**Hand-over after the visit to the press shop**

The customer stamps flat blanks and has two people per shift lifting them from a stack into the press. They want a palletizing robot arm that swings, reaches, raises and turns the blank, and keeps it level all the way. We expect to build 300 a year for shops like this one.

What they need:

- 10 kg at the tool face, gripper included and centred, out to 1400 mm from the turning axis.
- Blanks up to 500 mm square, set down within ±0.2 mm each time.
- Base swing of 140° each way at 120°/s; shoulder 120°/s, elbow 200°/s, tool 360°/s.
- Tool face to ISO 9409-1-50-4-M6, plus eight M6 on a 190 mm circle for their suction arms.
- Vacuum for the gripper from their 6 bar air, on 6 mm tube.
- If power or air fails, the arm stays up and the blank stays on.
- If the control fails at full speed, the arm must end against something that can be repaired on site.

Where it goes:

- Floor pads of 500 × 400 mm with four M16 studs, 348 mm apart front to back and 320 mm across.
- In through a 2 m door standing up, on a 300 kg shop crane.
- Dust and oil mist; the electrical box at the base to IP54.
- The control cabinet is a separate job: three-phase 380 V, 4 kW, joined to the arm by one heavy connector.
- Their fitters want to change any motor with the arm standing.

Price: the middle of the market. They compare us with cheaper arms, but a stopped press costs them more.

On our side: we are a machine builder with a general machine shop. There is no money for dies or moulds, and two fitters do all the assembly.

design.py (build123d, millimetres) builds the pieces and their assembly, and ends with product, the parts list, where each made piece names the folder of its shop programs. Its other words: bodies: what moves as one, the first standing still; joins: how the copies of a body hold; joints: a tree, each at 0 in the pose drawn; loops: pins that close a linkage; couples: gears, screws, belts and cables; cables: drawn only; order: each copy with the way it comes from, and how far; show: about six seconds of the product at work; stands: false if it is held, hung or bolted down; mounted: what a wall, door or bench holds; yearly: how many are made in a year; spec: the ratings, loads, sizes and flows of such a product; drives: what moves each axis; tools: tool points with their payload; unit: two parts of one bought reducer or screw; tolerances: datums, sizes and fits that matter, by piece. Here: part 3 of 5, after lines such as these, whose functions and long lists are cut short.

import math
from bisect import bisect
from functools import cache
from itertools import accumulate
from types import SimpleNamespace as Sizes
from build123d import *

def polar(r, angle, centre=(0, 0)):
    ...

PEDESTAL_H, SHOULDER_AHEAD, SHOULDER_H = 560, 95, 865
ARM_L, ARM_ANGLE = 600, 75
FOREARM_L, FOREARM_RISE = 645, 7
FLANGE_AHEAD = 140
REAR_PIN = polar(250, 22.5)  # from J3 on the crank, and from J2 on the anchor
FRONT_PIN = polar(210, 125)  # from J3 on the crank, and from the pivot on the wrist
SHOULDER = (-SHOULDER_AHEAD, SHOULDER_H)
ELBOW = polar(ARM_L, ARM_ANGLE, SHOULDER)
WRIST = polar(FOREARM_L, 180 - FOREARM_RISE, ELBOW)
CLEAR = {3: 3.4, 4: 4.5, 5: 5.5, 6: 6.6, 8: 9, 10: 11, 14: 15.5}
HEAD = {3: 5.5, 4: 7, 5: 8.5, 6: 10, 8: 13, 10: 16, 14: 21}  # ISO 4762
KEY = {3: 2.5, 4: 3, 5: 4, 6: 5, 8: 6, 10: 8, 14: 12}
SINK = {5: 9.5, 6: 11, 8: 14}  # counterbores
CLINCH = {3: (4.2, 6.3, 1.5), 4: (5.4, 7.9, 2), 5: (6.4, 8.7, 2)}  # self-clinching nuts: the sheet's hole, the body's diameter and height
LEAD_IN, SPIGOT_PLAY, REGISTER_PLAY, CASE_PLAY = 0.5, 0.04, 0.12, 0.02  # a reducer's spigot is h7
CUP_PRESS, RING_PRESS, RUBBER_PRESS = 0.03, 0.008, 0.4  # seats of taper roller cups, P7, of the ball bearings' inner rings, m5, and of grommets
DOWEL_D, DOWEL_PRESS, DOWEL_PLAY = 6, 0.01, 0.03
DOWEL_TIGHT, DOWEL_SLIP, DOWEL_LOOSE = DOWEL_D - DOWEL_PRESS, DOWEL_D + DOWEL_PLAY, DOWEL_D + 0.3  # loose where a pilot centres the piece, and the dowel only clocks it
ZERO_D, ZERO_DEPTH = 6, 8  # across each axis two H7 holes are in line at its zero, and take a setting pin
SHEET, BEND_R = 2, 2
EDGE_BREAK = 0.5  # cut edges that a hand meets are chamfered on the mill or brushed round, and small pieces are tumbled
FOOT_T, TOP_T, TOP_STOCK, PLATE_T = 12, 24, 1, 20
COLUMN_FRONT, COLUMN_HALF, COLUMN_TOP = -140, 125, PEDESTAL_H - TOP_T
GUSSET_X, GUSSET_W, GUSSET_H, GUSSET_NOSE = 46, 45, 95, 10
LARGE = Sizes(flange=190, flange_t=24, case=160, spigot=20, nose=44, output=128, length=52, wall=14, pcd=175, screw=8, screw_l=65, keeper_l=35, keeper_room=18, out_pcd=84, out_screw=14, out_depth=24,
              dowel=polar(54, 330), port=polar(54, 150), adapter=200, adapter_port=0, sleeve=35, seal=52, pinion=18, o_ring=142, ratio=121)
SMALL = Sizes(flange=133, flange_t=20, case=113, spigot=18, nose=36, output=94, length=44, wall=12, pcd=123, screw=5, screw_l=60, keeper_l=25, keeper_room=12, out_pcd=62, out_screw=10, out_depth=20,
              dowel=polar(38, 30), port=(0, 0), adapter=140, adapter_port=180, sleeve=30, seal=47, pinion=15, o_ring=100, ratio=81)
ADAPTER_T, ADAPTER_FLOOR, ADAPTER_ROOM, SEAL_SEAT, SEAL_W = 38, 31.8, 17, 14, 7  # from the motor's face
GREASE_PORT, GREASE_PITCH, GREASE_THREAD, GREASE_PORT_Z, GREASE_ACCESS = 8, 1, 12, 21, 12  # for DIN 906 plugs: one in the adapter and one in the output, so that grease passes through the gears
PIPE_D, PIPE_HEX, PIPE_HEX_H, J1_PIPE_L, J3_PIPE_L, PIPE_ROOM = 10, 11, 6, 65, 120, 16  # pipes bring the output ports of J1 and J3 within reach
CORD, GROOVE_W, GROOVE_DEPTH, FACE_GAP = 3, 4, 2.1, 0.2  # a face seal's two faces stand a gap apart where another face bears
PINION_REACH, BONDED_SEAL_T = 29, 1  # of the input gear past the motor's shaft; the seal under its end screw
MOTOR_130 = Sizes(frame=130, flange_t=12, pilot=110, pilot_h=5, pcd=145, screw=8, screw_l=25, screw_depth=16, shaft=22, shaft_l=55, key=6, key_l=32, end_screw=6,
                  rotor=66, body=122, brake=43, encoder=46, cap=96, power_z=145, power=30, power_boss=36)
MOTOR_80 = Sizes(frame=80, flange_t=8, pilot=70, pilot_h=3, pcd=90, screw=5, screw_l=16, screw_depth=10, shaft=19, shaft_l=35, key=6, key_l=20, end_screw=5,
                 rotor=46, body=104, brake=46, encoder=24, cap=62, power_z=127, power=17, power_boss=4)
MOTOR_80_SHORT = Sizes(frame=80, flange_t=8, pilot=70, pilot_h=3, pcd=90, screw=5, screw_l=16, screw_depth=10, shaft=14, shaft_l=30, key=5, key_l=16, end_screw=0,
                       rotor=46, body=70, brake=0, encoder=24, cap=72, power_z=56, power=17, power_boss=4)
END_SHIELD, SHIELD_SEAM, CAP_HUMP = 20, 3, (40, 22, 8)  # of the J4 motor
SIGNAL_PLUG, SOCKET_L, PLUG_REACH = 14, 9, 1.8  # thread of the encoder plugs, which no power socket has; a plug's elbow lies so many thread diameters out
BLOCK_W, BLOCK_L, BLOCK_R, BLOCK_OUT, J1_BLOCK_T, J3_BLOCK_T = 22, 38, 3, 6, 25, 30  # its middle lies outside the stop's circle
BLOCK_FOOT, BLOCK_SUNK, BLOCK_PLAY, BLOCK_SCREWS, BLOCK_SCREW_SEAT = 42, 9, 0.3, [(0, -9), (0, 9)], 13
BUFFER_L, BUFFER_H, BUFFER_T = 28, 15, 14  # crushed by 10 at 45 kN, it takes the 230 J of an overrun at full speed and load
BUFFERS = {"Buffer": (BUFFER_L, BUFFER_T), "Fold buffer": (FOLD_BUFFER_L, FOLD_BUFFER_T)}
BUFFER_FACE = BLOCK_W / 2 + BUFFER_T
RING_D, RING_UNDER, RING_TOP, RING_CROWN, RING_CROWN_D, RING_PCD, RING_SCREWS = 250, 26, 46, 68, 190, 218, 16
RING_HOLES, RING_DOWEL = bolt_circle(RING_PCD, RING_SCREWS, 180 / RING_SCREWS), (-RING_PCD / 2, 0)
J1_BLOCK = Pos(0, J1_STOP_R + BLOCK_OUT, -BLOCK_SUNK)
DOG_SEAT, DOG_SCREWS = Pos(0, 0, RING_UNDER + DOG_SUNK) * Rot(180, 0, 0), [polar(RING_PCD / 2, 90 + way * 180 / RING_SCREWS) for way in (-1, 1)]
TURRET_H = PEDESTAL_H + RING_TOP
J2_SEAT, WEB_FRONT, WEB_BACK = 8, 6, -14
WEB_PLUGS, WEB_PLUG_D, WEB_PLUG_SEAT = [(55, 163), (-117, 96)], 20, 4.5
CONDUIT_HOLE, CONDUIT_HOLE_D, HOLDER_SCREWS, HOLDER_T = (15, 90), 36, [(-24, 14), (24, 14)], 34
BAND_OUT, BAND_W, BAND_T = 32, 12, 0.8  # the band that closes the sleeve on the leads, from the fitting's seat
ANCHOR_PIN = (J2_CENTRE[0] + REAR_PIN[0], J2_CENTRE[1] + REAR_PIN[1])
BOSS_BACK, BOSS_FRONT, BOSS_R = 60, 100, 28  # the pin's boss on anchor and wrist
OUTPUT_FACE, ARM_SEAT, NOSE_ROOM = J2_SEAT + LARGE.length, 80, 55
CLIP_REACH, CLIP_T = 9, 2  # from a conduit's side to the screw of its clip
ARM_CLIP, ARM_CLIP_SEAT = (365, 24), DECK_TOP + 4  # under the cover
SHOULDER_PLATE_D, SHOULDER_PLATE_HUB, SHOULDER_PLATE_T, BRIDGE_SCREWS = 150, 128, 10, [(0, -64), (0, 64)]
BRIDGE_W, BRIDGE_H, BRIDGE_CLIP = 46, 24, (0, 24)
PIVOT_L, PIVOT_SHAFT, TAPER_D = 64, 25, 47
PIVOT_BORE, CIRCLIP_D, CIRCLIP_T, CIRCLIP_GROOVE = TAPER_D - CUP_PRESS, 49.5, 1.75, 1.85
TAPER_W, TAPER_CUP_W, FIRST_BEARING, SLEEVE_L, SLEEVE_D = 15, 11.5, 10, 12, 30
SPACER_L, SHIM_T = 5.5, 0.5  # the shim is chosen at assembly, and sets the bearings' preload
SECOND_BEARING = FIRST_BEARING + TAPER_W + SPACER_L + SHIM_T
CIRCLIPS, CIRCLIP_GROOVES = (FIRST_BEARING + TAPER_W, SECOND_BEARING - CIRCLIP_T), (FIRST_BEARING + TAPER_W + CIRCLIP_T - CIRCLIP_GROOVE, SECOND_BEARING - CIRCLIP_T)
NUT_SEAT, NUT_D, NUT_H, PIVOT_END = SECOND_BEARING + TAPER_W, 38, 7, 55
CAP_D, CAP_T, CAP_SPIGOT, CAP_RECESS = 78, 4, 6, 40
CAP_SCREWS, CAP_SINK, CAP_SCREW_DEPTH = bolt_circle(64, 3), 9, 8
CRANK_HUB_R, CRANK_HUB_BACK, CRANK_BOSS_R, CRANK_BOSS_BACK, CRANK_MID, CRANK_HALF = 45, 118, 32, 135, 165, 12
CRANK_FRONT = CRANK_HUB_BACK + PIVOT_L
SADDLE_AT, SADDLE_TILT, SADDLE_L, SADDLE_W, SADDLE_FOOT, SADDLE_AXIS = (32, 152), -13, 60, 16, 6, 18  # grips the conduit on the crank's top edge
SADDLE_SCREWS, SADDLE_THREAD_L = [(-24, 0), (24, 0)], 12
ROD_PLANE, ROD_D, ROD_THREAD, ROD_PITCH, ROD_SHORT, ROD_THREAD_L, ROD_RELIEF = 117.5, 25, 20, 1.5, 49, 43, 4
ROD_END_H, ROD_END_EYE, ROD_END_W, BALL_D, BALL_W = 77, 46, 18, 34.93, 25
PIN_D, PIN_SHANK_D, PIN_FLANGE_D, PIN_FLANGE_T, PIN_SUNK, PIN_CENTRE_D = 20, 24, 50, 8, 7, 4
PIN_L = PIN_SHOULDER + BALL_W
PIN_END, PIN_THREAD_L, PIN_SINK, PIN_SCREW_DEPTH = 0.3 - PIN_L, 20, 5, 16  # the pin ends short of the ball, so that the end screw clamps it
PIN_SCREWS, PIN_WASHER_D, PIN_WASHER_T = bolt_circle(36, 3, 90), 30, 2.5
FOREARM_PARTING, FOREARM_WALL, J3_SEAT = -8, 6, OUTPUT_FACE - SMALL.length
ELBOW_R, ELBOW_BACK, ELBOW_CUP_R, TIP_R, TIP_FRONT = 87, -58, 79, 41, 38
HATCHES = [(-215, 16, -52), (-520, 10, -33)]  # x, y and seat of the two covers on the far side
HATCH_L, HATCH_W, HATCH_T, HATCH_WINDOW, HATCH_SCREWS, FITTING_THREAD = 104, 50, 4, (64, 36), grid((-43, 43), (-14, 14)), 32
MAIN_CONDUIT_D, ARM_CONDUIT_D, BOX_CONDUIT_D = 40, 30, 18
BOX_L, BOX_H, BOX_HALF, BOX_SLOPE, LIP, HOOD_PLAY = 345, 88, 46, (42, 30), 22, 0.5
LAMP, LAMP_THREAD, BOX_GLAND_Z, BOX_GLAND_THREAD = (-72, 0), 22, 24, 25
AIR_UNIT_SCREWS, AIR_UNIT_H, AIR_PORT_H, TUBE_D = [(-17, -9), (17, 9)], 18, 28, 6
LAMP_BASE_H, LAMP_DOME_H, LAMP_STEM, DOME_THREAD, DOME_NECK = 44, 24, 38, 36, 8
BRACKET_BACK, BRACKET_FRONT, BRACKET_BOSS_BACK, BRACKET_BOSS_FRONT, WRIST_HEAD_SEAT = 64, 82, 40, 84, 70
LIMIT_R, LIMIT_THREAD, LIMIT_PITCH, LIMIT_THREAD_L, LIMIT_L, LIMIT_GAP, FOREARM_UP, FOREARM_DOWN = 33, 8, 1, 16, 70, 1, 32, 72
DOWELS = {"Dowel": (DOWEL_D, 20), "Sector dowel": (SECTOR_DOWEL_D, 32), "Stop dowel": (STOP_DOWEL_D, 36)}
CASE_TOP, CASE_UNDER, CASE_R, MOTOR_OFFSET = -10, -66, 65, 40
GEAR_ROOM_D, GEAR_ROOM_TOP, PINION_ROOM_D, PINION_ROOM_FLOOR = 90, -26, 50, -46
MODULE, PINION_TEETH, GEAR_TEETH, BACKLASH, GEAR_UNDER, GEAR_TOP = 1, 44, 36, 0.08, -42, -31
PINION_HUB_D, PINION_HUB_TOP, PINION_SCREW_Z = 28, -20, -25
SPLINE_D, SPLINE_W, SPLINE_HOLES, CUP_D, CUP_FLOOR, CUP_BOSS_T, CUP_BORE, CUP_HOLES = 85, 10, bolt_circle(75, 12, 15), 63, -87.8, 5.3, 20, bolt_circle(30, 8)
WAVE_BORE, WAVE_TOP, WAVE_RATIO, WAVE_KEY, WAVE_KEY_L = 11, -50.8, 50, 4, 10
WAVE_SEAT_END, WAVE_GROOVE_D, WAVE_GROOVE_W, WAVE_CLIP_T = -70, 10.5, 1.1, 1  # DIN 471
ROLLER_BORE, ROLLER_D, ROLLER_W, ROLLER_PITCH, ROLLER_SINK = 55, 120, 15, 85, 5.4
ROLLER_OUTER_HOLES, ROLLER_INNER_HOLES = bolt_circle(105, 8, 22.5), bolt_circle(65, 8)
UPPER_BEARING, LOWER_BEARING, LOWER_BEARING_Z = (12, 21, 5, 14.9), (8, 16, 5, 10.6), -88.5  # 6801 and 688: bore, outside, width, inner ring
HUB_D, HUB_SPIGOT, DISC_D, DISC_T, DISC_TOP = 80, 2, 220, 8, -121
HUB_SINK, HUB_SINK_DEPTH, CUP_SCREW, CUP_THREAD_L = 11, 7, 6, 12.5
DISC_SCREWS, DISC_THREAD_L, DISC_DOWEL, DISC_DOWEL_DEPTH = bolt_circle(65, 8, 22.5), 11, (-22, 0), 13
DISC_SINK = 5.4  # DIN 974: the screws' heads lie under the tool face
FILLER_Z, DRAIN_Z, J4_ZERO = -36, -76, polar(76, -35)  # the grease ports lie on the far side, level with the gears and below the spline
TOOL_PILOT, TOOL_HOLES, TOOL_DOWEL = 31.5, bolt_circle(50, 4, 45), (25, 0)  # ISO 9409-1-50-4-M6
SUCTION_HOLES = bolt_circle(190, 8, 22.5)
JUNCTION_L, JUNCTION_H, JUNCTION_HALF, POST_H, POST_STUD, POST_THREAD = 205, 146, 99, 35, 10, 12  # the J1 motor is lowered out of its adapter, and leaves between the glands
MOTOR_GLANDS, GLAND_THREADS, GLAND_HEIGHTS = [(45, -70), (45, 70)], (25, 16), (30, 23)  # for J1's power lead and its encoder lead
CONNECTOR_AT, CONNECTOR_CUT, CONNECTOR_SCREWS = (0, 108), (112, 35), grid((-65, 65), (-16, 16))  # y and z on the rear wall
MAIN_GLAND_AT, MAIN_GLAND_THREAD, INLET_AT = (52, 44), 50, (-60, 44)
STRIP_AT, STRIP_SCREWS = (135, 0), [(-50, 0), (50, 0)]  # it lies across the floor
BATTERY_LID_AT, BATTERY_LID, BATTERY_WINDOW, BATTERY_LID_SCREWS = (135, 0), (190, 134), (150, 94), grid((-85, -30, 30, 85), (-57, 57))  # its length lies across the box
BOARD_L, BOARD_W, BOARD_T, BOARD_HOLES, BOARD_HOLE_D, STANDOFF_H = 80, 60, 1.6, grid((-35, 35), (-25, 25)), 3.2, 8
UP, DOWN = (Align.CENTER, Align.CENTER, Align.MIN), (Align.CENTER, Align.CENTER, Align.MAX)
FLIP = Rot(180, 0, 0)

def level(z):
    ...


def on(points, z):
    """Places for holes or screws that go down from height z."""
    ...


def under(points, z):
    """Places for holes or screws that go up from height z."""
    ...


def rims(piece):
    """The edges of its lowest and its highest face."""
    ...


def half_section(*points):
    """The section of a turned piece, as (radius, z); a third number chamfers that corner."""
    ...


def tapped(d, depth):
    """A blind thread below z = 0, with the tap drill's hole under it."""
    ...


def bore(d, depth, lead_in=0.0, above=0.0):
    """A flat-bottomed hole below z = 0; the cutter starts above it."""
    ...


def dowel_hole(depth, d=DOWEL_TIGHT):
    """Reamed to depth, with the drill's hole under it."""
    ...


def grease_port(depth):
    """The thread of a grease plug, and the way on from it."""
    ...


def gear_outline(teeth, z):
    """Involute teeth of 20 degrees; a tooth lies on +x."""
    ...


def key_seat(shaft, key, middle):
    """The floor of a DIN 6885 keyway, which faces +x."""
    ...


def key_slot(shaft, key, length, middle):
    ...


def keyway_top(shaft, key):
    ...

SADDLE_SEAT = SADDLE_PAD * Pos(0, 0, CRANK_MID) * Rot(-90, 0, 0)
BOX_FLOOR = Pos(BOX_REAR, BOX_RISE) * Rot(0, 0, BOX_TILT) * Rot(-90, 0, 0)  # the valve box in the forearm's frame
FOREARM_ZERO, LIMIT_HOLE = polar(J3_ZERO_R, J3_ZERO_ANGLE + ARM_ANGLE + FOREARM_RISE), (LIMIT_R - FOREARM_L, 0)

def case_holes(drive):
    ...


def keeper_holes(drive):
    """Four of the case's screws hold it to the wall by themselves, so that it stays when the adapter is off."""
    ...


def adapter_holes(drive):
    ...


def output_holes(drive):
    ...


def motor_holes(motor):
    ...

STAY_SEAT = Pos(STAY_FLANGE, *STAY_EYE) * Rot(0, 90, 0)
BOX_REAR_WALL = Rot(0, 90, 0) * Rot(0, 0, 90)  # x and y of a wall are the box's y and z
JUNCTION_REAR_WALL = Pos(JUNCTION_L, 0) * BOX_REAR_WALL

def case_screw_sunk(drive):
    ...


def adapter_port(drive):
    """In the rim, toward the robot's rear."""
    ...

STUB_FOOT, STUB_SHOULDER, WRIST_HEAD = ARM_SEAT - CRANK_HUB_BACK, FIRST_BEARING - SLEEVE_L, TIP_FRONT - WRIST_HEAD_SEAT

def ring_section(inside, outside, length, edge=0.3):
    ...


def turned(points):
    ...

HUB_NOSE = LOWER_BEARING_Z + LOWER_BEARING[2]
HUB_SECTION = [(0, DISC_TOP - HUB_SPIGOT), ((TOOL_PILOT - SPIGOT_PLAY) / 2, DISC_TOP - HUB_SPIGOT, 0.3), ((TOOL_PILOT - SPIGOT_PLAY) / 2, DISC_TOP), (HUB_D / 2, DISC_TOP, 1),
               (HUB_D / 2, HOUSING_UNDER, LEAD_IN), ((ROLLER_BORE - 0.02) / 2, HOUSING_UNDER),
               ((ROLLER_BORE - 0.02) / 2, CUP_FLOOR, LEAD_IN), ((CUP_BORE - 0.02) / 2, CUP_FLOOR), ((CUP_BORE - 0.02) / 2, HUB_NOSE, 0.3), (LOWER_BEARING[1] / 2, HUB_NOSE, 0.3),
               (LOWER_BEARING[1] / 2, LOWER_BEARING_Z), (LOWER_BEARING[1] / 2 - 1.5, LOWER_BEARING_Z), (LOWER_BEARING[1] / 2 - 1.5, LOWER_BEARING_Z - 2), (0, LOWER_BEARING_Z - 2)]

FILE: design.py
def make_output_hub():
    """Its rim is the lip seal's track. It has its own screws in the roller bearing, so the disc comes off alone."""
    with BuildPart() as hub:
        revolve(half_section(*HUB_SECTION), Axis.Z)
        with Locations(*under(ROLLER_INNER_HOLES, DISC_TOP)):
            CounterBoreHole(CLEAR[5] / 2, HUB_SINK / 2, HUB_SINK_DEPTH)
        with Locations(*on(CUP_HOLES, CUP_FLOOR)):
            add(tapped(CUP_SCREW, CUP_THREAD_L), mode=Mode.SUBTRACT)
        with Locations(*under(DISC_SCREWS, DISC_TOP)):
            add(tapped(5, DISC_THREAD_L), mode=Mode.SUBTRACT)
        with Locations(*under([DISC_DOWEL], DISC_TOP)):
            add(dowel_hole(DISC_DOWEL_DEPTH), mode=Mode.SUBTRACT)
    return hub.part


def make_tool_disc():
    with BuildPart() as plate:
        Cylinder(DISC_D / 2, DISC_T, align=UP)
        chamfer(rims(plate), EDGE_BREAK)
        with Locations(FLIP):
            add(bore(TOOL_PILOT, DISC_T, LEAD_IN), mode=Mode.SUBTRACT)
        with Locations(*under(DISC_SCREWS, 0)):
            CounterBoreHole(CLEAR[5] / 2, SINK[5] / 2, DISC_SINK)
        for spots, d in (([*TOOL_HOLES, *SUCTION_HOLES, TOOL_DOWEL], 6), ([DISC_DOWEL], DOWEL_LOOSE), ([J4_ZERO], ZERO_D)):
            with Locations(*spots):
                Hole(d / 2)
    return plate.part


WAVE_KEY_Z = WAVE_TOP - 7.5


def gear_shaft_section(stock=0.0):
    """The three seats are ground after hardening."""
    low, wave, top, tip = (LOWER_BEARING[0] + RING_PRESS) / 2 + stock, WAVE_BORE / 2 + stock, (UPPER_BEARING[0] + RING_PRESS) / 2 + stock, MODULE * (GEAR_TEETH + 2) / 2
    return [(0, LOWER_BEARING_Z), (low, LOWER_BEARING_Z, LEAD_IN), (low, HUB_NOSE), (5, HUB_NOSE), (5, WAVE_SEAT_END), (wave, WAVE_SEAT_END, 0.3), (wave, CASE_UNDER - WAVE_GROOVE_W),
            (WAVE_GROOVE_D / 2, CASE_UNDER - WAVE_GROOVE_W), (WAVE_GROOVE_D / 2, CASE_UNDER), (wave, CASE_UNDER), (wave, WAVE_TOP), (8, WAVE_TOP), (8, GEAR_UNDER),
            (tip, GEAR_UNDER), (tip, GEAR_TOP), (7.2, GEAR_TOP), (7.2, GEAR_ROOM_TOP), (top, GEAR_ROOM_TOP), (top, GEAR_ROOM_TOP + UPPER_BEARING[2], LEAD_IN), (0, GEAR_ROOM_TOP + UPPER_BEARING[2])]


def tooth_gaps(teeth):
    with BuildSketch(level(GEAR_UNDER)) as gaps:
        Circle(MODULE * teeth / 2 + 3)
        add(gear_outline(teeth, 0), mode=Mode.SUBTRACT)
    return gaps.sketch


def make_gear_shaft():
    with BuildPart() as shaft:
        revolve(half_section(*gear_shaft_section()), Axis.Z)
        extrude(tooth_gaps(GEAR_TEETH), amount=GEAR_TOP - GEAR_UNDER, mode=Mode.SUBTRACT)
        extrude(key_slot(WAVE_BORE, WAVE_KEY, WAVE_KEY_L, WAVE_KEY_Z), amount=WAVE_KEY, mode=Mode.SUBTRACT)
    return shaft.part


def pinion_section(stock=0.0):
    inside, tip = MOTOR_80_SHORT.shaft / 2 - stock, MODULE * (PINION_TEETH + 2) / 2
    return [(inside, GEAR_UNDER, LEAD_IN), (tip, GEAR_UNDER), (tip, GEAR_TOP), (PINION_HUB_D / 2, GEAR_TOP), (PINION_HUB_D / 2, PINION_HUB_TOP, LEAD_IN), (inside, PINION_HUB_TOP, LEAD_IN)]


PINION_SCREW = Pos(-PINION_HUB_D / 2, 0, PINION_SCREW_Z) * Rot(0, -90, 0)


def make_motor_pinion():
    with BuildPart() as pinion:
        revolve(half_section(*pinion_section()), Axis.Z)
        extrude(tooth_gaps(PINION_TEETH), amount=GEAR_TOP - GEAR_UNDER, mode=Mode.SUBTRACT)
        Box(keyway_top(MOTOR_80_SHORT.shaft, MOTOR_80_SHORT.key), MOTOR_80_SHORT.key, -2 * GEAR_UNDER, align=(Align.MIN, Align.CENTER, Align.CENTER), mode=Mode.SUBTRACT)
        with Locations(PINION_SCREW):
            add(bore(4, PINION_HUB_D / 2), mode=Mode.SUBTRACT)
    return pinion.part


# ======== Bought parts, to their catalogue sizes


def hexagon(across, z=0):
    with BuildSketch(level(z)) as sketch:
        RegularPolygon(across / 2, 6, major_radius=False)
    return sketch.sketch


@cache
def make_screw(standard, d, length):
    r, tip = d / 2, min(0.12 * d, 0.6)
    head, top, key = {
        "ISO4762": ([(r, 0), (HEAD[d] / 2, 0), (HEAD[d] / 2, d, 0.07 * d)], d, KEY[d]),
        "ISO7380": ([(r, 0), (0.88 * d, 0), (0.88 * d, 0.1 * d), (0.7 * d, 0.36 * d), (0.42 * d, 0.55 * d)], 0.55 * d, 0.62 * d),
        "ISO10642": ([(r, -0.62 * d), (1.12 * d, 0)], 0, 0.62 * d),
        "ISO4026": ([(r, 0)], 0, d / 2)}[standard]
    with BuildPart() as screw:
        revolve(half_section((0, -length), (r, -length, tip), *head, (0, top)), Axis.Z)
        extrude(hexagon(key, top), amount=-0.45 * d, mode=Mode.SUBTRACT)
    return screw.part


@cache
def make_nut(thread, across, height):
    with BuildPart() as nut:
        extrude(hexagon(across), amount=height)
        revolve(half_section((thread / 2, 0), (across / 2, 0), (0.6 * across, 0.2 * height), (0.6 * across, 0.8 * height), (across / 2, height), (thread / 2, height)), Axis.Z, mode=Mode.INTERSECT)
    return nut.part


def make_lock_nut():
    with BuildPart() as nut:
        revolve(half_section((PIVOT_SHAFT / 2, 0), (16, 0), (NUT_D / 2, 1.8), (NUT_D / 2, NUT_H), (PIVOT_SHAFT / 2, NUT_H)), Axis.Z)
        with PolarLocations(NUT_D / 2, 4):
            Box(4, 5, 2 * NUT_H, mode=Mode.SUBTRACT)
    return nut.part


def make_washer(inside, outside, thickness):
    return turned([(inside / 2, 0), (outside / 2, 0), (outside / 2, thickness), (inside / 2, thickness)])


def make_clinch_nut(d):
    """Its body stands on z = 0; the shank goes into the sheet."""
    shank, body, height = CLINCH[d]
    return turned([(d / 2, -0.9), (shank / 2, -0.9), (shank / 2, 0), (body / 2, 0), (body / 2, height), (d / 2, height)])


def make_grease_plug():
    with BuildPart() as plug:
        revolve(half_section((0, -8), (GREASE_PORT / 2, -8, LEAD_IN), (GREASE_PORT / 2, 0), (0, 0)), Axis.Z)
        extrude(hexagon(4), amount=-4, mode=Mode.SUBTRACT)
    return plug.part


def make_grease_pipe(length):
    """Its shoulder lies on z = 0; a grease plug closes its top."""
    with BuildPart() as pipe:
        revolve(half_section((0, -8), (GREASE_PORT / 2, -8, LEAD_IN), (GREASE_PORT / 2, 0), (PIPE_D / 2, 0), (PIPE_D / 2, length), (0, length)), Axis.Z)
        extrude(hexagon(PIPE_HEX, length), amount=-PIPE_HEX_H)
        Hole(2)
        with Locations((0, 0, length)):
            add(bore(GREASE_PORT, GREASE_THREAD), mode=Mode.SUBTRACT)
    return pipe.part


def make_dowel(d, length):
    """Its middle lies on z = 0."""
    r = (d + DOWEL_PRESS) / 2  # m6
    return turned([(0, -length / 2), (r, -length / 2, d / 10), (r, length / 2, d / 10), (0, length / 2)])


def make_circlip():
    """DIN 472, as it sits in its groove."""
    with BuildPart() as clip:
        with BuildSketch():
            Circle(CIRCLIP_D / 2)
            Circle(CIRCLIP_D / 2 - 4.4, mode=Mode.SUBTRACT)
            Rectangle(CIRCLIP_D, 12, align=(Align.MIN, Align.CENTER), mode=Mode.SUBTRACT)
            with Locations(*[polar(CIRCLIP_D / 2 - 2.5, angle) for angle in (-23, 23)]):
                Circle(1.25, mode=Mode.SUBTRACT)
        extrude(amount=CIRCLIP_T)
    return clip.part


def make_shaft_circlip():
    """DIN 471, as it sits in its groove."""
    with BuildPart() as clip:
        with BuildSketch():
            Circle(WAVE_GROOVE_D / 2 + 1.8)
            with Locations(*[polar(WAVE_GROOVE_D / 2 + 1.5, angle) for angle in (-22, 22)]):
                Circle(1.8)
                Circle(0.75, mode=Mode.SUBTRACT)
            Circle(WAVE_GROOVE_D / 2, mode=Mode.SUBTRACT)
            Rectangle(WAVE_GROOVE_D, 2, align=(Align.MIN, Align.CENTER), mode=Mode.SUBTRACT)
        extrude(amount=WAVE_CLIP_T)
    return clip.part


def make_key(key, length):
    with BuildPart() as piece:
        with BuildSketch():
            SlotOverall(length, key)
        extrude(amount=key)
        chamfer(piece.edges().group_by(Axis.Z)[0] + piece.edges().group_by(Axis.Z)[-1], key / 20)
    return piece.part


def make_o_ring(inside, cord):
    with BuildPart() as ring:
        Torus((inside + cord) / 2, cord / 2)
    return ring.part


def make_shaft_seal(shaft, outside, w=SEAL_W):
    """Its air side lies on z = 0."""
    r = shaft / 2
    return turned([(r + 1.5, 0), (outside / 2, 0, LEAD_IN), (outside / 2, w, LEAD_IN), (outside / 2 - 1.8, w), (outside / 2 - 1.8, 2), (r + 2.4, 2), (r + 2.4, 6.5), (r + 1.6, 6.5), (r, 5), (r + 1.4, 2)])


def make_end_cap():
    """Its outer face lies on z = 0."""
    return turned([(0, 0), (TAPER_D / 2, 0, LEAD_IN), (TAPER_D / 2, SEAL_W, LEAD_IN), (TAPER_D / 2 - 1.8, SEAL_W), (TAPER_D / 2 - 1.8, 2), (0, 2)])


def make_limit_switch():
    """Its sensing face lies on z = 0."""
    return turned([(0, 0), (LIMIT_THREAD / 2, 0, LEAD_IN), (LIMIT_THREAD / 2, LIMIT_L), (0, LIMIT_L)])


def make_taper_cup():
    """32005; the cup's back lies on z = 0."""
    return turned([(18.7, 0), (TAPER_D / 2, 0, LEAD_IN), (TAPER_D / 2, TAPER_CUP_W), (22, TAPER_CUP_W)])


def make_taper_cone():
    """With its rollers and cage as one ring."""
    return turned([(PIVOT_SHAFT / 2, 0), (15.2, 0), (15.2, 1.8), (19.18, 1.8), (22.1, 12), (18.2, 13), (18.2, TAPER_W), (PIVOT_SHAFT / 2, TAPER_W, LEAD_IN)])


def make_ball_bearing(sizes, inner):
    """The balls are drawn as a ridge of the inner ring, which runs in the outer ring's groove."""
    inside, outside, width, land = sizes
    r, side, middle = land / 2 + (0 if inner else 0.1), (inside if inner else outside) / 2, width / 2
    return turned([(r, 0, 0.2), (r, middle - 0.6), (r + 0.6, middle), (r, middle + 0.6), (r, width, 0.2), (side, width, 0.2), (side, 0, 0.2)])


def make_roller_ring(inner):
    r, c = ROLLER_PITCH / 2, ROLLER_W / 2
    track = lambda play: [(r + play, 0), (r + play, c - 4.2), (r + play + 4.2, c), (r + play, c + 4.2), (r + play, ROLLER_W)]
    with BuildPart() as ring:
        side = ROLLER_BORE / 2 if inner else ROLLER_D / 2
        revolve(half_section(*track(0 if inner else 0.1), (side, ROLLER_W, LEAD_IN), (side, 0, LEAD_IN)), Axis.Z)
        with Locations(*under(ROLLER_INNER_HOLES if inner else ROLLER_OUTER_HOLES, 0)):
            Hole(2.5) if inner else CounterBoreHole(CLEAR[5] / 2, SINK[5] / 2, ROLLER_SINK)
    return ring.part


def make_circular_spline():
    with BuildPart() as ring:
        revolve(half_section(*ring_section(CUP_D + 0.2, SPLINE_D, SPLINE_W)), Axis.Z)
        with Locations(*SPLINE_HOLES):
            Hole(CLEAR[4] / 2)
    return ring.part


def make_flexspline():
    r, top = CUP_D / 2, CASE_UNDER + SPLINE_W
    with BuildPart() as cup:
        revolve(half_section((CUP_BORE / 2, CUP_FLOOR), (20, CUP_FLOOR), (20, CUP_FLOOR + 3.5), (r - 0.4, CUP_FLOOR + 3.5, 2), (r - 0.4, CASE_UNDER - 1), (r, CASE_UNDER), (r, top), (r - 1.2, top),
                             (r - 1.2, CUP_FLOOR + 4.3, 1.6), (20, CUP_FLOOR + 4.3), (20, CUP_FLOOR + CUP_BOSS_T), (CUP_BORE / 2, CUP_FLOOR + CUP_BOSS_T)), Axis.Z)
        with Locations(*CUP_HOLES):
            Hole(CLEAR[CUP_SCREW] / 2)
    return cup.part


WAVE_SCREWS = [Rot(0, 0, angle) * Pos(12.5, 0, WAVE_TOP - 2.6) * Rot(0, 90, 0) for angle in (90, 180)]


def make_wave_generator():
    top = CASE_UNDER + SPLINE_W - 0.3
    with BuildPart() as plug:
        revolve(half_section((WAVE_BORE / 2, CASE_UNDER), (CUP_D / 2 - 1.3, CASE_UNDER), (CUP_D / 2 - 1.3, top), (27.8, top), (27.8, top - 3), (24.2, top - 3), (24.2, top),
                             (12.5, top), (12.5, WAVE_TOP), (WAVE_BORE / 2, WAVE_TOP)), Axis.Z)
        Box(keyway_top(WAVE_BORE, WAVE_KEY), WAVE_KEY, -2 * CASE_UNDER, align=(Align.MIN, Align.CENTER, Align.CENTER), mode=Mode.SUBTRACT)
        with Locations(*WAVE_SCREWS):
            add(bore(4, 12), mode=Mode.SUBTRACT)
    return plug.part


def motor_face(drive):
    return -drive.wall - ADAPTER_T


def reducer_race(drive, play):
    """Where case and carrier meet: two angular-contact main bearings, and between them the cycloid discs in the ring of pins."""
    r, low, high, pins = drive.output / 2 + play, 6 - drive.spigot, drive.nose - 8, (drive.case - drive.output) / 4
    return [(r, low - 4), (r + pins - 2, low + 2), (r, low + 8), (r, low + 10), (r + pins, low + 10 - play), (r + pins, high - 10 + play), (r, high - 10), (r, high - 8), (r + pins - 2, high - 2), (r, high + 4)]


def make_reducer_case(drive):
    end, r = -drive.spigot, drive.case / 2
    with BuildPart() as case:
        revolve(half_section((drive.output / 2 + 0.1, end), *reducer_race(drive, 0.1), (drive.output / 2 + 0.1, drive.nose), (r, drive.nose, 1), (r, drive.flange_t), (drive.flange / 2, drive.flange_t, 1),
                             (drive.flange / 2, 0, LEAD_IN), (r - CASE_PLAY / 2, 0), (r - CASE_PLAY / 2, end, 1)), Axis.Z)
        with Locations(*case_holes(drive)):
            Hole(drive.screw / 2)
    return case.part


def make_reducer_carrier(drive, motor):
    end, shaft_end, r = 1 - drive.spigot, motor_face(drive) + motor.shaft_l, drive.output / 2
    with BuildPart() as carrier:
        revolve(half_section((drive.sleeve / 2 + 2, end), (r, end), *reducer_race(drive, 0), (r, drive.length, LEAD_IN), (0, drive.length), (0, shaft_end + PINION_REACH + 9),
                             (drive.pinion / 2 + 0.5, shaft_end + PINION_REACH + 9), (drive.pinion / 2 + 0.5, shaft_end + 6), (drive.sleeve / 2 + 2, shaft_end + 6)), Axis.Z)
        with Locations(*on(output_holes(drive), drive.length)):
            add(bore(drive.out_screw, drive.out_depth), mode=Mode.SUBTRACT)
        with Locations((*drive.dowel, drive.length)):
            add(dowel_hole(10), mode=Mode.SUBTRACT)
        with Locations((*drive.port, drive.length)):  # opens among the cycloid discs
            add(grease_port(drive.out_depth + 4), mode=Mode.SUBTRACT)
    return carrier.part


def make_input_gear(drive, motor):
    """The reducer's sun pinion, bored for the motor; from the motor's face."""
    end, mouth = motor.shaft_l, motor.pilot_h + 2
    with BuildPart() as gear:
        revolve(half_section((motor.shaft / 2, mouth, LEAD_IN), (drive.sleeve / 2, mouth), (drive.sleeve / 2, end + 4, 2), (drive.pinion / 2, end + 4), (drive.pinion / 2, end + PINION_REACH, LEAD_IN),
                             (CLEAR[motor.end_screw] / 2, end + PINION_REACH), (CLEAR[motor.end_screw] / 2, end), (motor.shaft / 2, end)), Axis.Z)
        Box(keyway_top(motor.shaft, motor.key), motor.key, end - 1, align=(Align.MIN, Align.CENTER, Align.MIN), mode=Mode.SUBTRACT)
    return gear.part


def motor_section(motor, z):
    """The square body, with its corners scooped out for the screws."""
    with BuildSketch(level(z)) as sketch:
        Rectangle(motor.frame, motor.frame)
        with PolarLocations(motor.pcd / 2 + 10, 4, 45):
            SlotCenterToCenter(20, HEAD[motor.screw] + 4, mode=Mode.SUBTRACT)
    return sketch.sketch


def power_socket(motor):
    return Pos(motor.frame / 2 + motor.power_boss, 0, -motor.power_z) * Rot(0, 90, 0)


def signal_socket(motor):
    return Pos(motor.cap / 2 + 3, 0, -motor.body - motor.brake - motor.encoder / 2) * Rot(0, 90, 0)


def socket(thread, boss):
    with BuildPart() as piece:
        Box(1.5 * thread, 1.5 * thread, boss + 6, align=DOWN)
        Cylinder(thread / 2, SOCKET_L, align=UP)
    return piece.part


def make_motor_stator(motor):
    """From the flange's face; the shaft points to +z."""
    with BuildPart() as stator:
        with BuildSketch():
            RectangleRounded(motor.frame, motor.frame, motor.frame / 12)
            with Locations(*motor_holes(motor)):
                Circle(CLEAR[motor.screw] / 2, mode=Mode.SUBTRACT)
        extrude(amount=-motor.flange_t)
        Cylinder(motor.pilot / 2, motor.pilot_h, align=UP)
        extrude(motor_section(motor, -motor.flange_t), amount=motor.flange_t - motor.body)
        with Locations((0, 0, -motor.flange_t - 6)):
            add(bore(motor.rotor + 1, motor.body - motor.flange_t - 16), mode=Mode.SUBTRACT)
        Hole(motor.shaft / 2 + 0.04)
        if not motor.brake:
            with BuildSketch(level(END_SHIELD - motor.body)):  # the seam of the end shield
                Rectangle(motor.frame, motor.frame)
                Rectangle(motor.frame - 2, motor.frame - 2, mode=Mode.SUBTRACT)
            extrude(amount=SHIELD_SEAM, mode=Mode.SUBTRACT)
            with Locations(power_socket(motor)):
                add(socket(motor.power, motor.power_boss))
    return stator.part


def make_motor_brake(motor):
    with BuildPart() as brake:
        extrude(motor_section(motor, -motor.body), amount=-motor.brake)
        with Locations(power_socket(motor)):
            add(socket(motor.power, motor.power_boss))
        Hole(motor.shaft / 2 + 0.5)
    return brake.part


def make_motor_encoder(motor):
    front = -motor.body - motor.brake
    with BuildPart() as encoder:
        with Locations((0, 0, front)):
            Cylinder(motor.cap / 2, motor.encoder, align=DOWN)
        fillet(encoder.edges().sort_by(Axis.Z)[0], 5)
        if not motor.brake:
            with BuildSketch(level(front)):
                with Locations((0, (CAP_HUMP[1] - motor.frame) / 2 + 2)):
                    RectangleRounded(*CAP_HUMP[:2], 6)
            extrude(amount=-motor.encoder - CAP_HUMP[2])
            fillet(encoder.edges().group_by(Axis.Z)[0], 3)
        with Locations(signal_socket(motor)):
            add(socket(SIGNAL_PLUG, 3))
        with Locations((0, 0, front)):
            add(bore(motor.shaft + 1, 12), mode=Mode.SUBTRACT)
    return encoder.part


def motor_key_z(motor):
    return motor.shaft_l - 3 - motor.key_l / 2


def make_motor_rotor(motor):
    r, front, back, tail = motor.shaft / 2, -motor.flange_t - 7, 11 - motor.body, -motor.body - motor.brake - 10
    with BuildPart() as rotor:
        revolve(half_section((0, tail), (r, tail), (r, back), (motor.rotor / 2, back), (motor.rotor / 2, front), (r, front), (r, motor.shaft_l, LEAD_IN), (0, motor.shaft_l)), Axis.Z)
        extrude(key_slot(motor.shaft, motor.key, motor.key_l, motor_key_z(motor)), amount=motor.key, mode=Mode.SUBTRACT)
        if motor.end_screw:
            with Locations((0, 0, motor.shaft_l)):
                add(bore(motor.end_screw, 14), mode=Mode.SUBTRACT)
    return rotor.part


def plug_mouth(thread):
    return Pos(PLUG_REACH * thread, 0, PLUG_REACH * thread) * Rot(0, 90, 0)


def make_elbow_plug(thread):
    """Its coupling nut sits on the socket at z = 0; the cable leaves along +x."""
    reach = PLUG_REACH * thread
    with BuildPart() as plug:
        Cylinder(0.64 * thread, 0.8 * thread, align=UP)
        Cylinder(0.48 * thread, reach, align=UP)
        with Locations((0, 0, reach)):
            Sphere(0.5 * thread)
        with Locations(plug_mouth(thread)):
            Cylinder(0.44 * thread, reach, align=DOWN)
            Cylinder(0.62 * thread, thread, align=DOWN)
        Cylinder(thread / 2, SOCKET_L + 0.5, align=UP, mode=Mode.SUBTRACT)
    return plug.part


def make_rod_end():
    """The ball's centre is the origin, its bore runs along y, and the shank points to -z."""
    with BuildPart() as eye:
        with Locations(Rot(90, 0, 0)):
            Cylinder(ROD_END_EYE / 2, ROD_END_W)
        fillet(eye.edges().filter_by(GeomType.CIRCLE), 2.5)
        revolve(half_section((ROD_THREAD / 2, -ROD_END_H), (13.75, -ROD_END_H), (13.75, -34), (8.5, -20), (0, -20), (0, 33 - ROD_END_H), (ROD_THREAD / 2, 33 - ROD_END_H)), Axis.Z)
        with Locations((0, 0, -ROD_END_H)):
            add(make_nut(ROD_THREAD, 30, 10))
        Sphere(BALL_D / 2 + 0.03, mode=Mode.SUBTRACT)
    return eye.part


def make_rod_end_ball():
    with BuildPart() as ball:
        Sphere(BALL_D / 2)
        Box(BALL_D, BALL_W, BALL_D, mode=Mode.INTERSECT)
        with Locations(Rot(90, 0, 0)):
            Cylinder(PIN_D / 2, BALL_W, mode=Mode.SUBTRACT)
    return ball.part


def make_buffer(height, length, thickness):
    """Its bonded face lies on z = 0."""
    with BuildPart() as buffer:
        Box(height, length, thickness, align=UP)
    return buffer.part


def make_web_plug():
    with BuildPart() as plug:
        revolve(half_section((0, -14), (WEB_PLUG_D / 2, -14, 1), (WEB_PLUG_D / 2, 0), (12.5, 0), (12.5, 4, LEAD_IN), (0, 4)), Axis.Z)
        extrude(hexagon(10, 4), amount=-7.5, mode=Mode.SUBTRACT)
    return plug.part


def make_gland(thread, passage, height, stem=9):
    """Its hexagon lies on the wall at z = 0."""
    r = 0.62 * thread
    with BuildPart() as gland:
        revolve(half_section((0, -stem), (thread / 2, -stem, LEAD_IN), (thread / 2, 0), (r - 1, 0), (r - 1, height, 2), (0, height)), Axis.Z)
        extrude(hexagon(2 * r), amount=6)
        Hole(passage / 2)
    return gland.part


FITTING_AXIS, FITTING_REACH = 26, 42


def make_conduit_elbow():
    """Screws in at z = 0; the conduit leaves along +x."""
    with BuildPart() as elbow:
        for r, mode in ((19, Mode.ADD), (13, Mode.SUBTRACT)):
            Cylinder(r - 1, FITTING_AXIS, align=UP, mode=mode)
            with Locations((0, 0, FITTING_AXIS)):
                Sphere(r, mode=mode)
                with Locations(Rot(0, 90, 0)):
                    Cylinder(r - 0.5 if mode == Mode.ADD else r + 2.5, FITTING_REACH, align=UP, mode=mode)
        revolve(half_section((12, -8), (FITTING_THREAD / 2, -8, LEAD_IN), (FITTING_THREAD / 2, 0), (12, 0)), Axis.Z)
    return elbow.part


def make_conduit_holder():
    with BuildPart() as holder:
        with BuildSketch():
            RectangleRounded(62, 44, 4)
        extrude(amount=HOLDER_T)
        Hole(ARM_CONDUIT_D / 2 + 0.25)
        with Locations(*HOLDER_SCREWS):
            Hole(CLEAR[6] / 2)
    return holder.part


CLIP_AXIS = (-ARM_CONDUIT_D / 2 - CLIP_REACH, ARM_CONDUIT_D / 2 + 3)  # the x and z of the conduit in its clip


def make_conduit_clip():
    """The screw's hole is the origin; the conduit runs along y."""
    x, z = CLIP_AXIS
    with BuildPart() as clip:
        with BuildSketch(Plane.XZ):
            with Locations((x, z)):
                Circle(z)
            with Locations((x, 0)):
                Rectangle(8 - x, CLIP_T, align=Align.MIN)
            with Locations((x, z)):
                Circle(ARM_CONDUIT_D / 2 + 0.25, mode=Mode.SUBTRACT)
        extrude(amount=7.5, both=True)
        Hole(CLEAR[5] / 2)
    return clip.part


def make_conduit_saddle():
    """The conduit runs along y, and the plain bore fits its outside."""
    with BuildPart() as saddle:
        with BuildSketch(Plane.XZ):
            Rectangle(SADDLE_L, SADDLE_FOOT, align=(Align.CENTER, Align.MIN))
            Rectangle(2 * SADDLE_AXIS, SADDLE_AXIS, align=(Align.CENTER, Align.MIN))
            with Locations((0, SADDLE_AXIS)):
                Circle(SADDLE_AXIS)
                Circle(ARM_CONDUIT_D / 2, mode=Mode.SUBTRACT)
        extrude(amount=SADDLE_W / 2, both=True)
        with Locations(*SADDLE_SCREWS):
            Hole(CLEAR[5] / 2)
    return saddle.part


def make_band_clamp():
    """The sleeve runs along z, and the screw's housing lies toward -y."""
    r = ARM_CONDUIT_D / 2
    with BuildPart() as clamp:
        Cylinder(r + BAND_T, BAND_W)
        with Locations(Pos(0, -r - 5) * Rot(0, 90, 0)):
            Cylinder(5, 16)
            Cylinder(4, 14, align=DOWN)
        Cylinder(r, BAND_W, mode=Mode.SUBTRACT)
    return clamp.part


def make_grommet(hole, passage):
    r = (hole + RUBBER_PRESS) / 2
    return turned([(passage / 2, -5), (r, -5, LEAD_IN), (r, 0), (hole / 2 + 3, 0), (hole / 2 + 3, 3, 1), (passage / 2, 3, 1)])


def make_box_post():
    with BuildPart() as post:
        extrude(hexagon(13), amount=POST_H)
        Cylinder(3, POST_STUD, align=DOWN)
        with Locations((0, 0, POST_H)):
            add(bore(6, POST_THREAD), mode=Mode.SUBTRACT)
    return post.part

def make_air_unit(sizes):
    """A valve, ejector, switch or filter: a body on two screws, push-in ports on top, and its coils, silencer, display or bowl at +x."""
    with BuildPart() as unit:
        Box(44, 27, AIR_UNIT_H, align=UP)
        with Locations(*[(x, 0) for x in sizes.ports]):
            Cylinder(5.5, AIR_PORT_H, align=UP)
        with Locations(*on([(x, 0) for x in sizes.ports], AIR_PORT_H)):
            add(bore(TUBE_D, 16), mode=Mode.SUBTRACT)
        with Locations((22, 0)):
            Box(*sizes.end, align=(Align.MIN, Align.CENTER, Align.MIN))
        with Locations(*AIR_UNIT_SCREWS):
            Hole(CLEAR[3] / 2)
    return unit.part


def make_lamp_body():
    return turned([(0, -LAMP_STEM), (LAMP_THREAD / 2, -LAMP_STEM, 1), (LAMP_THREAD / 2, 0), (25, 0), (25, LAMP_BASE_H, 2), (DOME_THREAD / 2, LAMP_BASE_H),
                   (DOME_THREAD / 2, LAMP_BASE_H - DOME_NECK - 2), (0, LAMP_BASE_H - DOME_NECK - 2)])


def make_lamp_dome():
    with BuildPart() as dome:
        with Locations((0, 0, LAMP_BASE_H)):
            Cylinder(22, LAMP_DOME_H, align=UP)
            Cylinder(DOME_THREAD / 2, DOME_NECK, align=DOWN)
        fillet(dome.edges().sort_by(Axis.Z)[-1], 16)
    return dome.part


def make_base_connector():
    with BuildPart() as housing:
        with BuildSketch():
            RectangleRounded(140, 43, 4)
        extrude(amount=4)
        with BuildSketch(level(4)):
            RectangleRounded(118, 43, 5)
        extrude(amount=24)
        with BuildSketch(level(28)):
            RectangleRounded(112, 37, 3)
        extrude(amount=-10, mode=Mode.SUBTRACT)
        Box(CONNECTOR_CUT[0] - 8, CONNECTOR_CUT[1] - 2, 16, align=DOWN)
        with Locations(*CONNECTOR_SCREWS):
            Hole(CLEAR[4] / 2)
    return housing.part


def make_terminal_strip():
    with BuildPart() as strip:
        Box(112, 22, 6, align=UP)
        with GridLocations(7.5, 0, 12, 1):
            Box(6.5, 22, 18, align=UP)
        with Locations(*STRIP_SCREWS):
            Hole(CLEAR[3] / 2)
    return strip.part


def make_earth_lug():
    with BuildPart() as lug:
        with BuildSketch():
            Circle(6)
            Rectangle(12, 6, align=(Align.MIN, Align.CENTER))
        extrude(amount=1)
        with Locations(Pos(10, 0, 3.2) * Rot(0, 90, 0)):
            Cylinder(3.1, 12, align=UP)
        Hole(3.2)
    return lug.part


# ======== Where each copy sits, in the order of assembly


def side(centre, angle=0):
    """The frame of a link."""
    return Pos(centre[0], 0, centre[1]) * Rot(90, 0, 0) * Rot(0, 0, angle)


def point(frame, x=0, y=0, z=0):
    return [round(v, 3) for v in (frame * Pos(x, y, z)).position]


def heading(frame, way=(0, 0, 1)):
    return [round(v, 6) for v in (frame * Pos(*way)).position - frame.position]


def lift(z):
    return Pos(0, 0, z)


def spin(angle):
    return Rot(0, 0, angle)


def all_on(frame, places):
    return [frame * place for place in places]


FLOOR, J1_AT, TURRET_AT, ARM_AT = Pos(), lift(PEDESTAL_H), side((0, TURRET_H)), side(SHOULDER, ARM_ANGLE)
FOREARM_AT, CRANK_AT, WRIST_AT, J4_AT = side(ELBOW, -FOREARM_RISE), side(ELBOW), side(WRIST), Pos(WRIST[0] - FLANGE_AHEAD, 0, WRIST[1])
J2_AT, J3_AT, ARM_END = side(SHOULDER) * lift(J2_SEAT), FOREARM_AT * lift(J3_SEAT) * spin(180), ARM_AT * Pos(ARM_L, 0)
J1_MOTOR, J2_MOTOR, J3_MOTOR = J1_AT * lift(motor_face(LARGE)), J2_AT * lift(motor_face(LARGE)), J3_AT * lift(motor_face(SMALL))
PINION_AT = J4_AT * Pos(MOTOR_OFFSET, 0) * spin(180 / PINION_TEETH)
J4_MOTOR, J4_ROTOR = J4_AT * Pos(MOTOR_OFFSET, 0, CASE_TOP) * FLIP * spin(-90), PINION_AT * lift(CASE_TOP) * FLIP
CRANK_HUB, WRIST_HUB = ARM_END * lift(CRANK_HUB_BACK), WRIST_AT * lift(TIP_FRONT) * FLIP
ANCHOR_PIN_AT, WRIST_PIN_AT = TURRET_AT * Pos(*ANCHOR_PIN, BOSS_BACK) * FLIP, WRIST_AT * Pos(*FRONT_PIN, BOSS_BACK) * FLIP
REAR_PIN_AT, FRONT_PIN_AT = all_on(CRANK_AT, on([REAR_PIN, FRONT_PIN], CRANK_FRONT - PIN_SUNK))
BALL_AT, ALONG_ROD = lift(BALL_W / 2 - PIN_L), Rot(0, 90, 0) * spin(90)
REAR_ROD_AT = TURRET_AT * Pos(*ANCHOR_PIN, ROD_PLANE) * spin(ARM_ANGLE) * ALONG_ROD
UPPER_ROD_AT = CRANK_AT * Pos(*FRONT_PIN, ROD_PLANE) * spin(180 - FOREARM_RISE) * ALONG_ROD
CRANK_CAP_AT, LIMIT_AT = CRANK_AT * lift(CRANK_FRONT), FOREARM_AT * Pos(*LIMIT_HOLE, BRACKET_BOSS_BACK - LIMIT_GAP) * FLIP
BOX_AT, JUNCTION_AT = FOREARM_AT * BOX_FLOOR, lift(FOOT_T + POST_H)
REAR_WALL = JUNCTION_AT * JUNCTION_REAR_WALL
HATCH_AT = [FOREARM_AT * Pos(*hatch) * FLIP for hatch in HATCHES]
FITTING_AT, J4_GLAND_AT = HATCH_AT[0] * lift(HATCH_T) * spin(-25), HATCH_AT[1] * lift(HATCH_T)
STAY_GLAND, BRIDGE_AT = TURRET_AT * STAY_SEAT, ARM_AT * lift(ARM_SEAT + SHOULDER_PLATE_T)
BRIDGE_CLIP_AT, ARM_CLIP_AT = BRIDGE_AT * Pos(*BRIDGE_CLIP, BRIDGE_H) * spin(90), ARM_AT * Pos(*ARM_CLIP, ARM_CLIP_SEAT) * spin(90)
CRANK_SADDLE = CRANK_AT * SADDLE_SEAT
BOX_GLAND_AT, MAIN_GLAND = BOX_AT * BOX_REAR_WALL * Pos(0, BOX_GLAND_Z), REAR_WALL * Pos(*MAIN_GLAND_AT)
TOP_GLANDS, LAMP_AT = all_on(JUNCTION_AT, on(MOTOR_GLANDS, JUNCTION_H + SHEET)), BOX_AT * Pos(*LAMP, BOX_H + SHEET)
PLUGS = {axis: (face * power_socket(motor) * spin(power), face * signal_socket(motor) * spin(signal)) for axis, face, motor, power, signal in (
    ("J1", J1_MOTOR, MOTOR_130, 0, 0), ("J2", J2_MOTOR, MOTOR_130, -90, -90), ("J3", J3_MOTOR, MOTOR_80, 150, 240), ("J4", J4_MOTOR, MOTOR_80_SHORT, 90, 90))}
BACK, OUTWARD, OUT_OF_PEDESTAL = (0, 0, -1), (1, 0, 0), [[400, 0, 0]]

PLACES, SCREWS, O_RINGS, JOINS = {}, {}, {}, []
BODIES = {body: [] for body in ("base", "turret", "lower arm", "forearm", "crank", "rear rod", "upper rod", "wrist", "flange", "J1 rotor", "J2 rotor", "J3 rotor", "J4 rotor", "J4 input")}
HEADS = {"Cap": "ISO4762", "Button": "ISO7380", "Countersunk": "ISO10642", "Set": "ISO4026"}


def copies(body, name, *places, pressed_in=None, bonded_to=None):
    """Lists copies of a piece on a body, and gives their names."""
    names = [f"{name}-{len(PLACES.setdefault(name, [])) + k + 1}" for k in range(len(places))]
    PLACES[name] += places
    BODIES[body] += names
    JOINS.extend([copy, other, join] for copy in names for other, join in ((pressed_in, "press"), (bonded_to, "glue")) if other)
    return names


def step(names, frame=FLOOR, travel=60, way=(0, 0, 1), onward=()):
    if onward:
        return {"put": names, "path": [[travel * v for v in heading(frame, way)], *onward]}
    return {"put": names, "from": heading(frame, way), "travel": travel}


def put(body, name, *places, pressed_in=None, bonded_to=None, **way_in):
    """The step that brings copies to their places, from their own +z or another way."""
    return step(copies(body, name, *places, pressed_in=pressed_in, bonded_to=bonded_to), places[0], **way_in)


def screw(body, head, d, length, frame, places=(Pos(),), lock="thread lock", **way_in):
    name = f"{head} screw M{d}x{length}" + f" with {lock}" * bool(lock)
    SCREWS[name] = (HEADS[head], d, length)
    return put(body, name, *all_on(frame, places), **{"travel": length + d, **way_in})


def motor_key(motor, frame):
    return frame * key_seat(motor.shaft, motor.key, motor_key_z(motor))


def group(name, *steps):
    return {"group": name, "steps": list(steps)}


def last(name):
    return f"{name}-{len(PLACES[name])}"


def dowels(body, name, frame, places, out, pressed_in):
    """Dowels that stand out of their holes by so much."""
    return put(body, name, *[frame * place * lift(out - DOWELS[name][1] / 2) for place in places], pressed_in=pressed_in)


def grease_plug(body, place, pipe=None):
    """In its port, or on a pipe of that length."""
    steps = [put(body, f"Grease pipe {pipe}", place, travel=pipe + 20)] if pipe else []
    return [*steps, put(body, "Grease plug", place * lift(pipe or 0), travel=40)]


def o_ring(body, inside, cord, face, room):
    """In the groove below face, with so much room between the groove's floor and the other piece."""
    O_RINGS[f"O-ring {inside}x{cord}"] = (inside, cord)
    return put(body, f"O-ring {inside}x{cord}", face * lift(-room / 2), travel=30)


def reducer_steps(size, drive, seat, fixed, carrier, turning):
    """The reducer, and the dowel that clocks its output."""
    unit = step(copies(fixed, f"{size} reducer case", seat) + copies(turning, f"{size} reducer carrier", carrier), seat, 80)
    return [unit, dowels(turning, "Dowel", carrier, on([drive.dowel], drive.length), 10, last(f"{size} reducer carrier"))]


def motor_steps(axis, size, drive, motor, seat, body, onward=()):
    """The screws that keep the reducer on its wall, the adapter with its seals, then the motor with the reducer's input gear, and its plugs."""
    face, rotor = seat * lift(motor_face(drive)), f"{axis} rotor"
    adapter = [put(body, f"{size} motor adapter", face), put(body, f"Shaft seal {drive.sleeve}", face * lift(SEAL_SEAT - SEAL_W), way=BACK, pressed_in=last(f"{size} motor adapter")),
               o_ring(body, drive.o_ring, CORD, face * lift(ADAPTER_FLOOR + FACE_GAP), GROOVE_DEPTH + FACE_GAP), *grease_plug(body, face * adapter_port(drive))]
    unit = copies(body, f"{size} motor stator", face) + copies(body, f"{size} motor brake", face) + copies(body, f"{size} motor encoder", face) + copies(rotor, f"{size} motor rotor", face)
    geared = [step(unit, face), put(rotor, f"{size} motor key", motor_key(motor, face)), put(rotor, f"{size} input gear", face),
              put(rotor, f"Bonded seal M{motor.end_screw}", face * lift(motor.shaft_l + PINION_REACH)), screw(rotor, "Cap", motor.end_screw, 40, face * lift(motor.shaft_l + PINION_REACH + BONDED_SEAL_T))]
    return [screw(body, "Cap", drive.screw, drive.keeper_l, seat, under(keeper_holes(drive), -drive.wall), travel=90, onward=onward),
            group(f"{axis} adapter", *adapter), step([f"@{axis} adapter"], face, 90, BACK, onward),
            screw(body, "Cap", drive.screw, drive.screw_l, face, under(adapter_holes(drive), case_screw_sunk(drive)), travel=90, onward=onward),
            group(f"{axis} motor", *geared), step([f"@{axis} motor"], face, 120, BACK, onward),
            screw(body, "Cap", motor.screw, motor.screw_l, face, under(motor_holes(motor), -motor.flange_t), travel=240, onward=onward), *plug_steps(axis, motor, body)]


def plug_steps(axis, motor, body):
    return [put(body, f"Power plug M{motor.power}", PLUGS[axis][0], travel=30), put(body, "Encoder plug", PLUGS[axis][1], travel=30)]


def pivot_first_half(frame, hub, hub_body, shaft_body):
    """Both cups are pressed in while the hub's faces are free for the anvil."""
    first, second = frame * lift(FIRST_BEARING + TAPER_W) * FLIP, frame * lift(SECOND_BEARING)
    return [*[put(hub_body, "Circlip", frame * lift(z), way=way) for z, way in zip(CIRCLIPS, (BACK, (0, 0, 1)))],
            *[put(hub_body, "Taper bearing cup", place, pressed_in=hub) for place in (first, second)], put(shaft_body, "Taper bearing cone", first),
            put(hub_body, "Shaft seal 30", frame * lift(1), way=BACK, pressed_in=hub), put(shaft_body, "Seal sleeve", frame * lift(STUB_SHOULDER), way=BACK)]


def pivot_second_half(frame, shaft_body):
    return [put(shaft_body, "Bearing spacer", frame * lift(FIRST_BEARING + TAPER_W)), put(shaft_body, "Shim ring", frame * lift(SECOND_BEARING - SHIM_T)),
            put(shaft_body, "Taper bearing cone", frame * lift(SECOND_BEARING)), put(shaft_body, "Lock nut", frame * lift(NUT_SEAT))]


def pivot_cap(body, place):
    return [put(body, "Pivot cap", place), screw(body, "Countersunk", 4, 10, place, on(CAP_SCREWS, CAP_T))]


def rod_steps(name, frame, length, pins):
    """A rod is set to length on the bench and laid in from the side; the pins go through its eyes."""
    body, hands, ends = name.lower(), ("Right-hand", "Left-hand"), (frame * Rot(0, 180, 0), frame * lift(length))
    bench = [put(body, name, frame), *[put(body, f"{hand} stud", end * FLIP, way=BACK) for hand, end in zip(hands, ends)]]
    JOINS.extend([last(name), last(f"{hand} stud"), "weld"] for hand in hands)
    for hand, end, (pin_body, pin) in zip(hands, ends, pins):
        bench += [put(body, f"{hand} nut", end * lift(-ROD_END_H) * FLIP, way=BACK), step(copies(body, f"{hand} rod end", end) + copies(pin_body, f"{hand} rod end ball", pin * BALL_AT * Rot(90, 0, 0)), end)]
    steps = [group(body, *bench), step([f"@{body}"], frame, 120, (-1, 0, 0) if length == ARM_L else OUTWARD)]
    for pin_body, pin in pins:
        steps += [put(pin_body, "Rod pin", pin, travel=80), screw(pin_body, "Cap", 6, 16, pin, on(PIN_SCREWS, PIN_FLANGE_T - PIN_SINK)),
                  put(pin_body, "Pin washer", pin * lift(-PIN_L) * FLIP, travel=20), screw(pin_body, "Cap", 10, 20, pin * lift(-PIN_L - PIN_WASHER_T) * FLIP)]
    return steps


def through_wall(body, name, thread, place, wall=SHEET, onward=()):
    """A gland or fitting with its nut behind the sheet."""
    return [put(body, name, place), put(body, f"Panel nut M{thread}", place * lift(-wall) * FLIP, travel=40, onward=onward)]


def through_box(name, thread, place):
    """In the junction box, the nut comes in by the lid's window."""
    x, y, _ = point(place, z=-SHEET - 40)
    return through_wall("base", name, thread, place, onward=[[round(BATTERY_LID_AT[0] - x, 3), round(-y, 3), 0], [0, 0, JUNCTION_H + 40]])


def clinch_nuts(body, sheet, d, frame, spots, face=0):
    """Pressed into the sheet from the side that its screws don't come from."""
    return put(body, f"Clinch nut M{d}", *all_on(frame, under(spots, face - SHEET)), pressed_in=sheet, travel=10)


def board_steps(body, name, frame, sheet):
    return [put(body, "Standoff", *all_on(frame, on(BOARD_HOLES, -SHEET)), pressed_in=sheet, way=BACK, travel=20), put(body, name, frame * lift(STANDOFF_H), travel=30),
            screw(body, "Cap", 3, 6, frame, on(BOARD_HOLES, STANDOFF_H + BOARD_T))]


def buffers(body, block, top, first="Buffer"):
    """One on each flank of a block, flush with the inner end of its top."""
    pads = [(way, name, *BUFFERS[name]) for way, name in ((-1, first), (1, "Buffer"))]
    return [put(body, name, top * Pos(way * (BUFFER_FACE - thickness), length / 2, -BUFFER_H / 2) * Rot(0, way * 90, 0), bonded_to=block, travel=10) for way, name, length, thickness in pads]


def stop_block(body, name, place, height, length, first="Buffer"):
    return [put(body, name, place), screw(body, "Cap", 8, length, place, on(BLOCK_SCREWS, BLOCK_SCREW_SEAT)), *buffers(body, last(name), place * Pos(0, -BLOCK_L / 2, height), first)]


def conduit_clip(body, place):
    return [put(body, "Arm conduit clip", place, travel=50), screw(body, "Button", 5, 10, place * lift(CLIP_T))]


PEDESTAL_STEPS = [
    put("base", "Foot plate", FLOOR),
    put("base", "Front plate", Pos(COLUMN_FRONT + PLATE_T, 0, FOOT_T) * Rot(0, -90, 0), way=OUTWARD),
    put("base", "Side plate", *all_on(side((0, 0)), [lift(COLUMN_HALF - PLATE_T), lift(-COLUMN_HALF)]), way=(0, 1, 0), travel=560),
    put("base", "Gusset", *[Pos(GUSSET_X, way * COLUMN_HALF, FOOT_T) * spin(way * 90) * Rot(90, 0, 0) * lift(-FOOT_T / 2) for way in (-1, 1)], way=(0, 1, 0), travel=560),
    put("base", "Top plate", J1_AT),
    *stop_block("base", "Stop block", J1_AT * J1_BLOCK, J1_BLOCK_T, 25)]
JOINS += [[f"Side plate-{k}", other, "weld"] for k in (1, 2) for other in ("Foot plate-1", "Front plate-1", "Top plate-1", f"Gusset-{k}")]
JOINS += [["Foot plate-1", other, "weld"] for other in ("Front plate-1", "Gusset-1", "Gusset-2")] + [["Front plate-1", "Top plate-1", "weld"]]

J1_STEPS = [
    group("turret", *reducer_steps("Large", LARGE, J1_AT, "base", J1_AT, "turret"), put("turret", "Base ring", J1_AT), screw("turret", "Cap", LARGE.out_screw, 35, J1_AT, on(output_holes(LARGE), RING_CROWN)),
          dowels("turret", "Dowel", J1_AT, on([RING_DOWEL], RING_TOP), 10, "Base ring-1"), put("turret", "Turret", TURRET_AT, way=(0, 1, 0)), put("turret", "Stop dog", J1_AT * DOG_SEAT),
          screw("turret", "Cap", 8, 35, J1_AT, under(RING_HOLES, RING_UNDER)), *grease_plug("turret", J1_AT * Pos(*LARGE.port, LARGE.length), J1_PIPE_L)),
    step(["@turret"]),
    *motor_steps("J1", "Large", LARGE, MOTOR_130, J1_AT, "base", OUT_OF_PEDESTAL)]
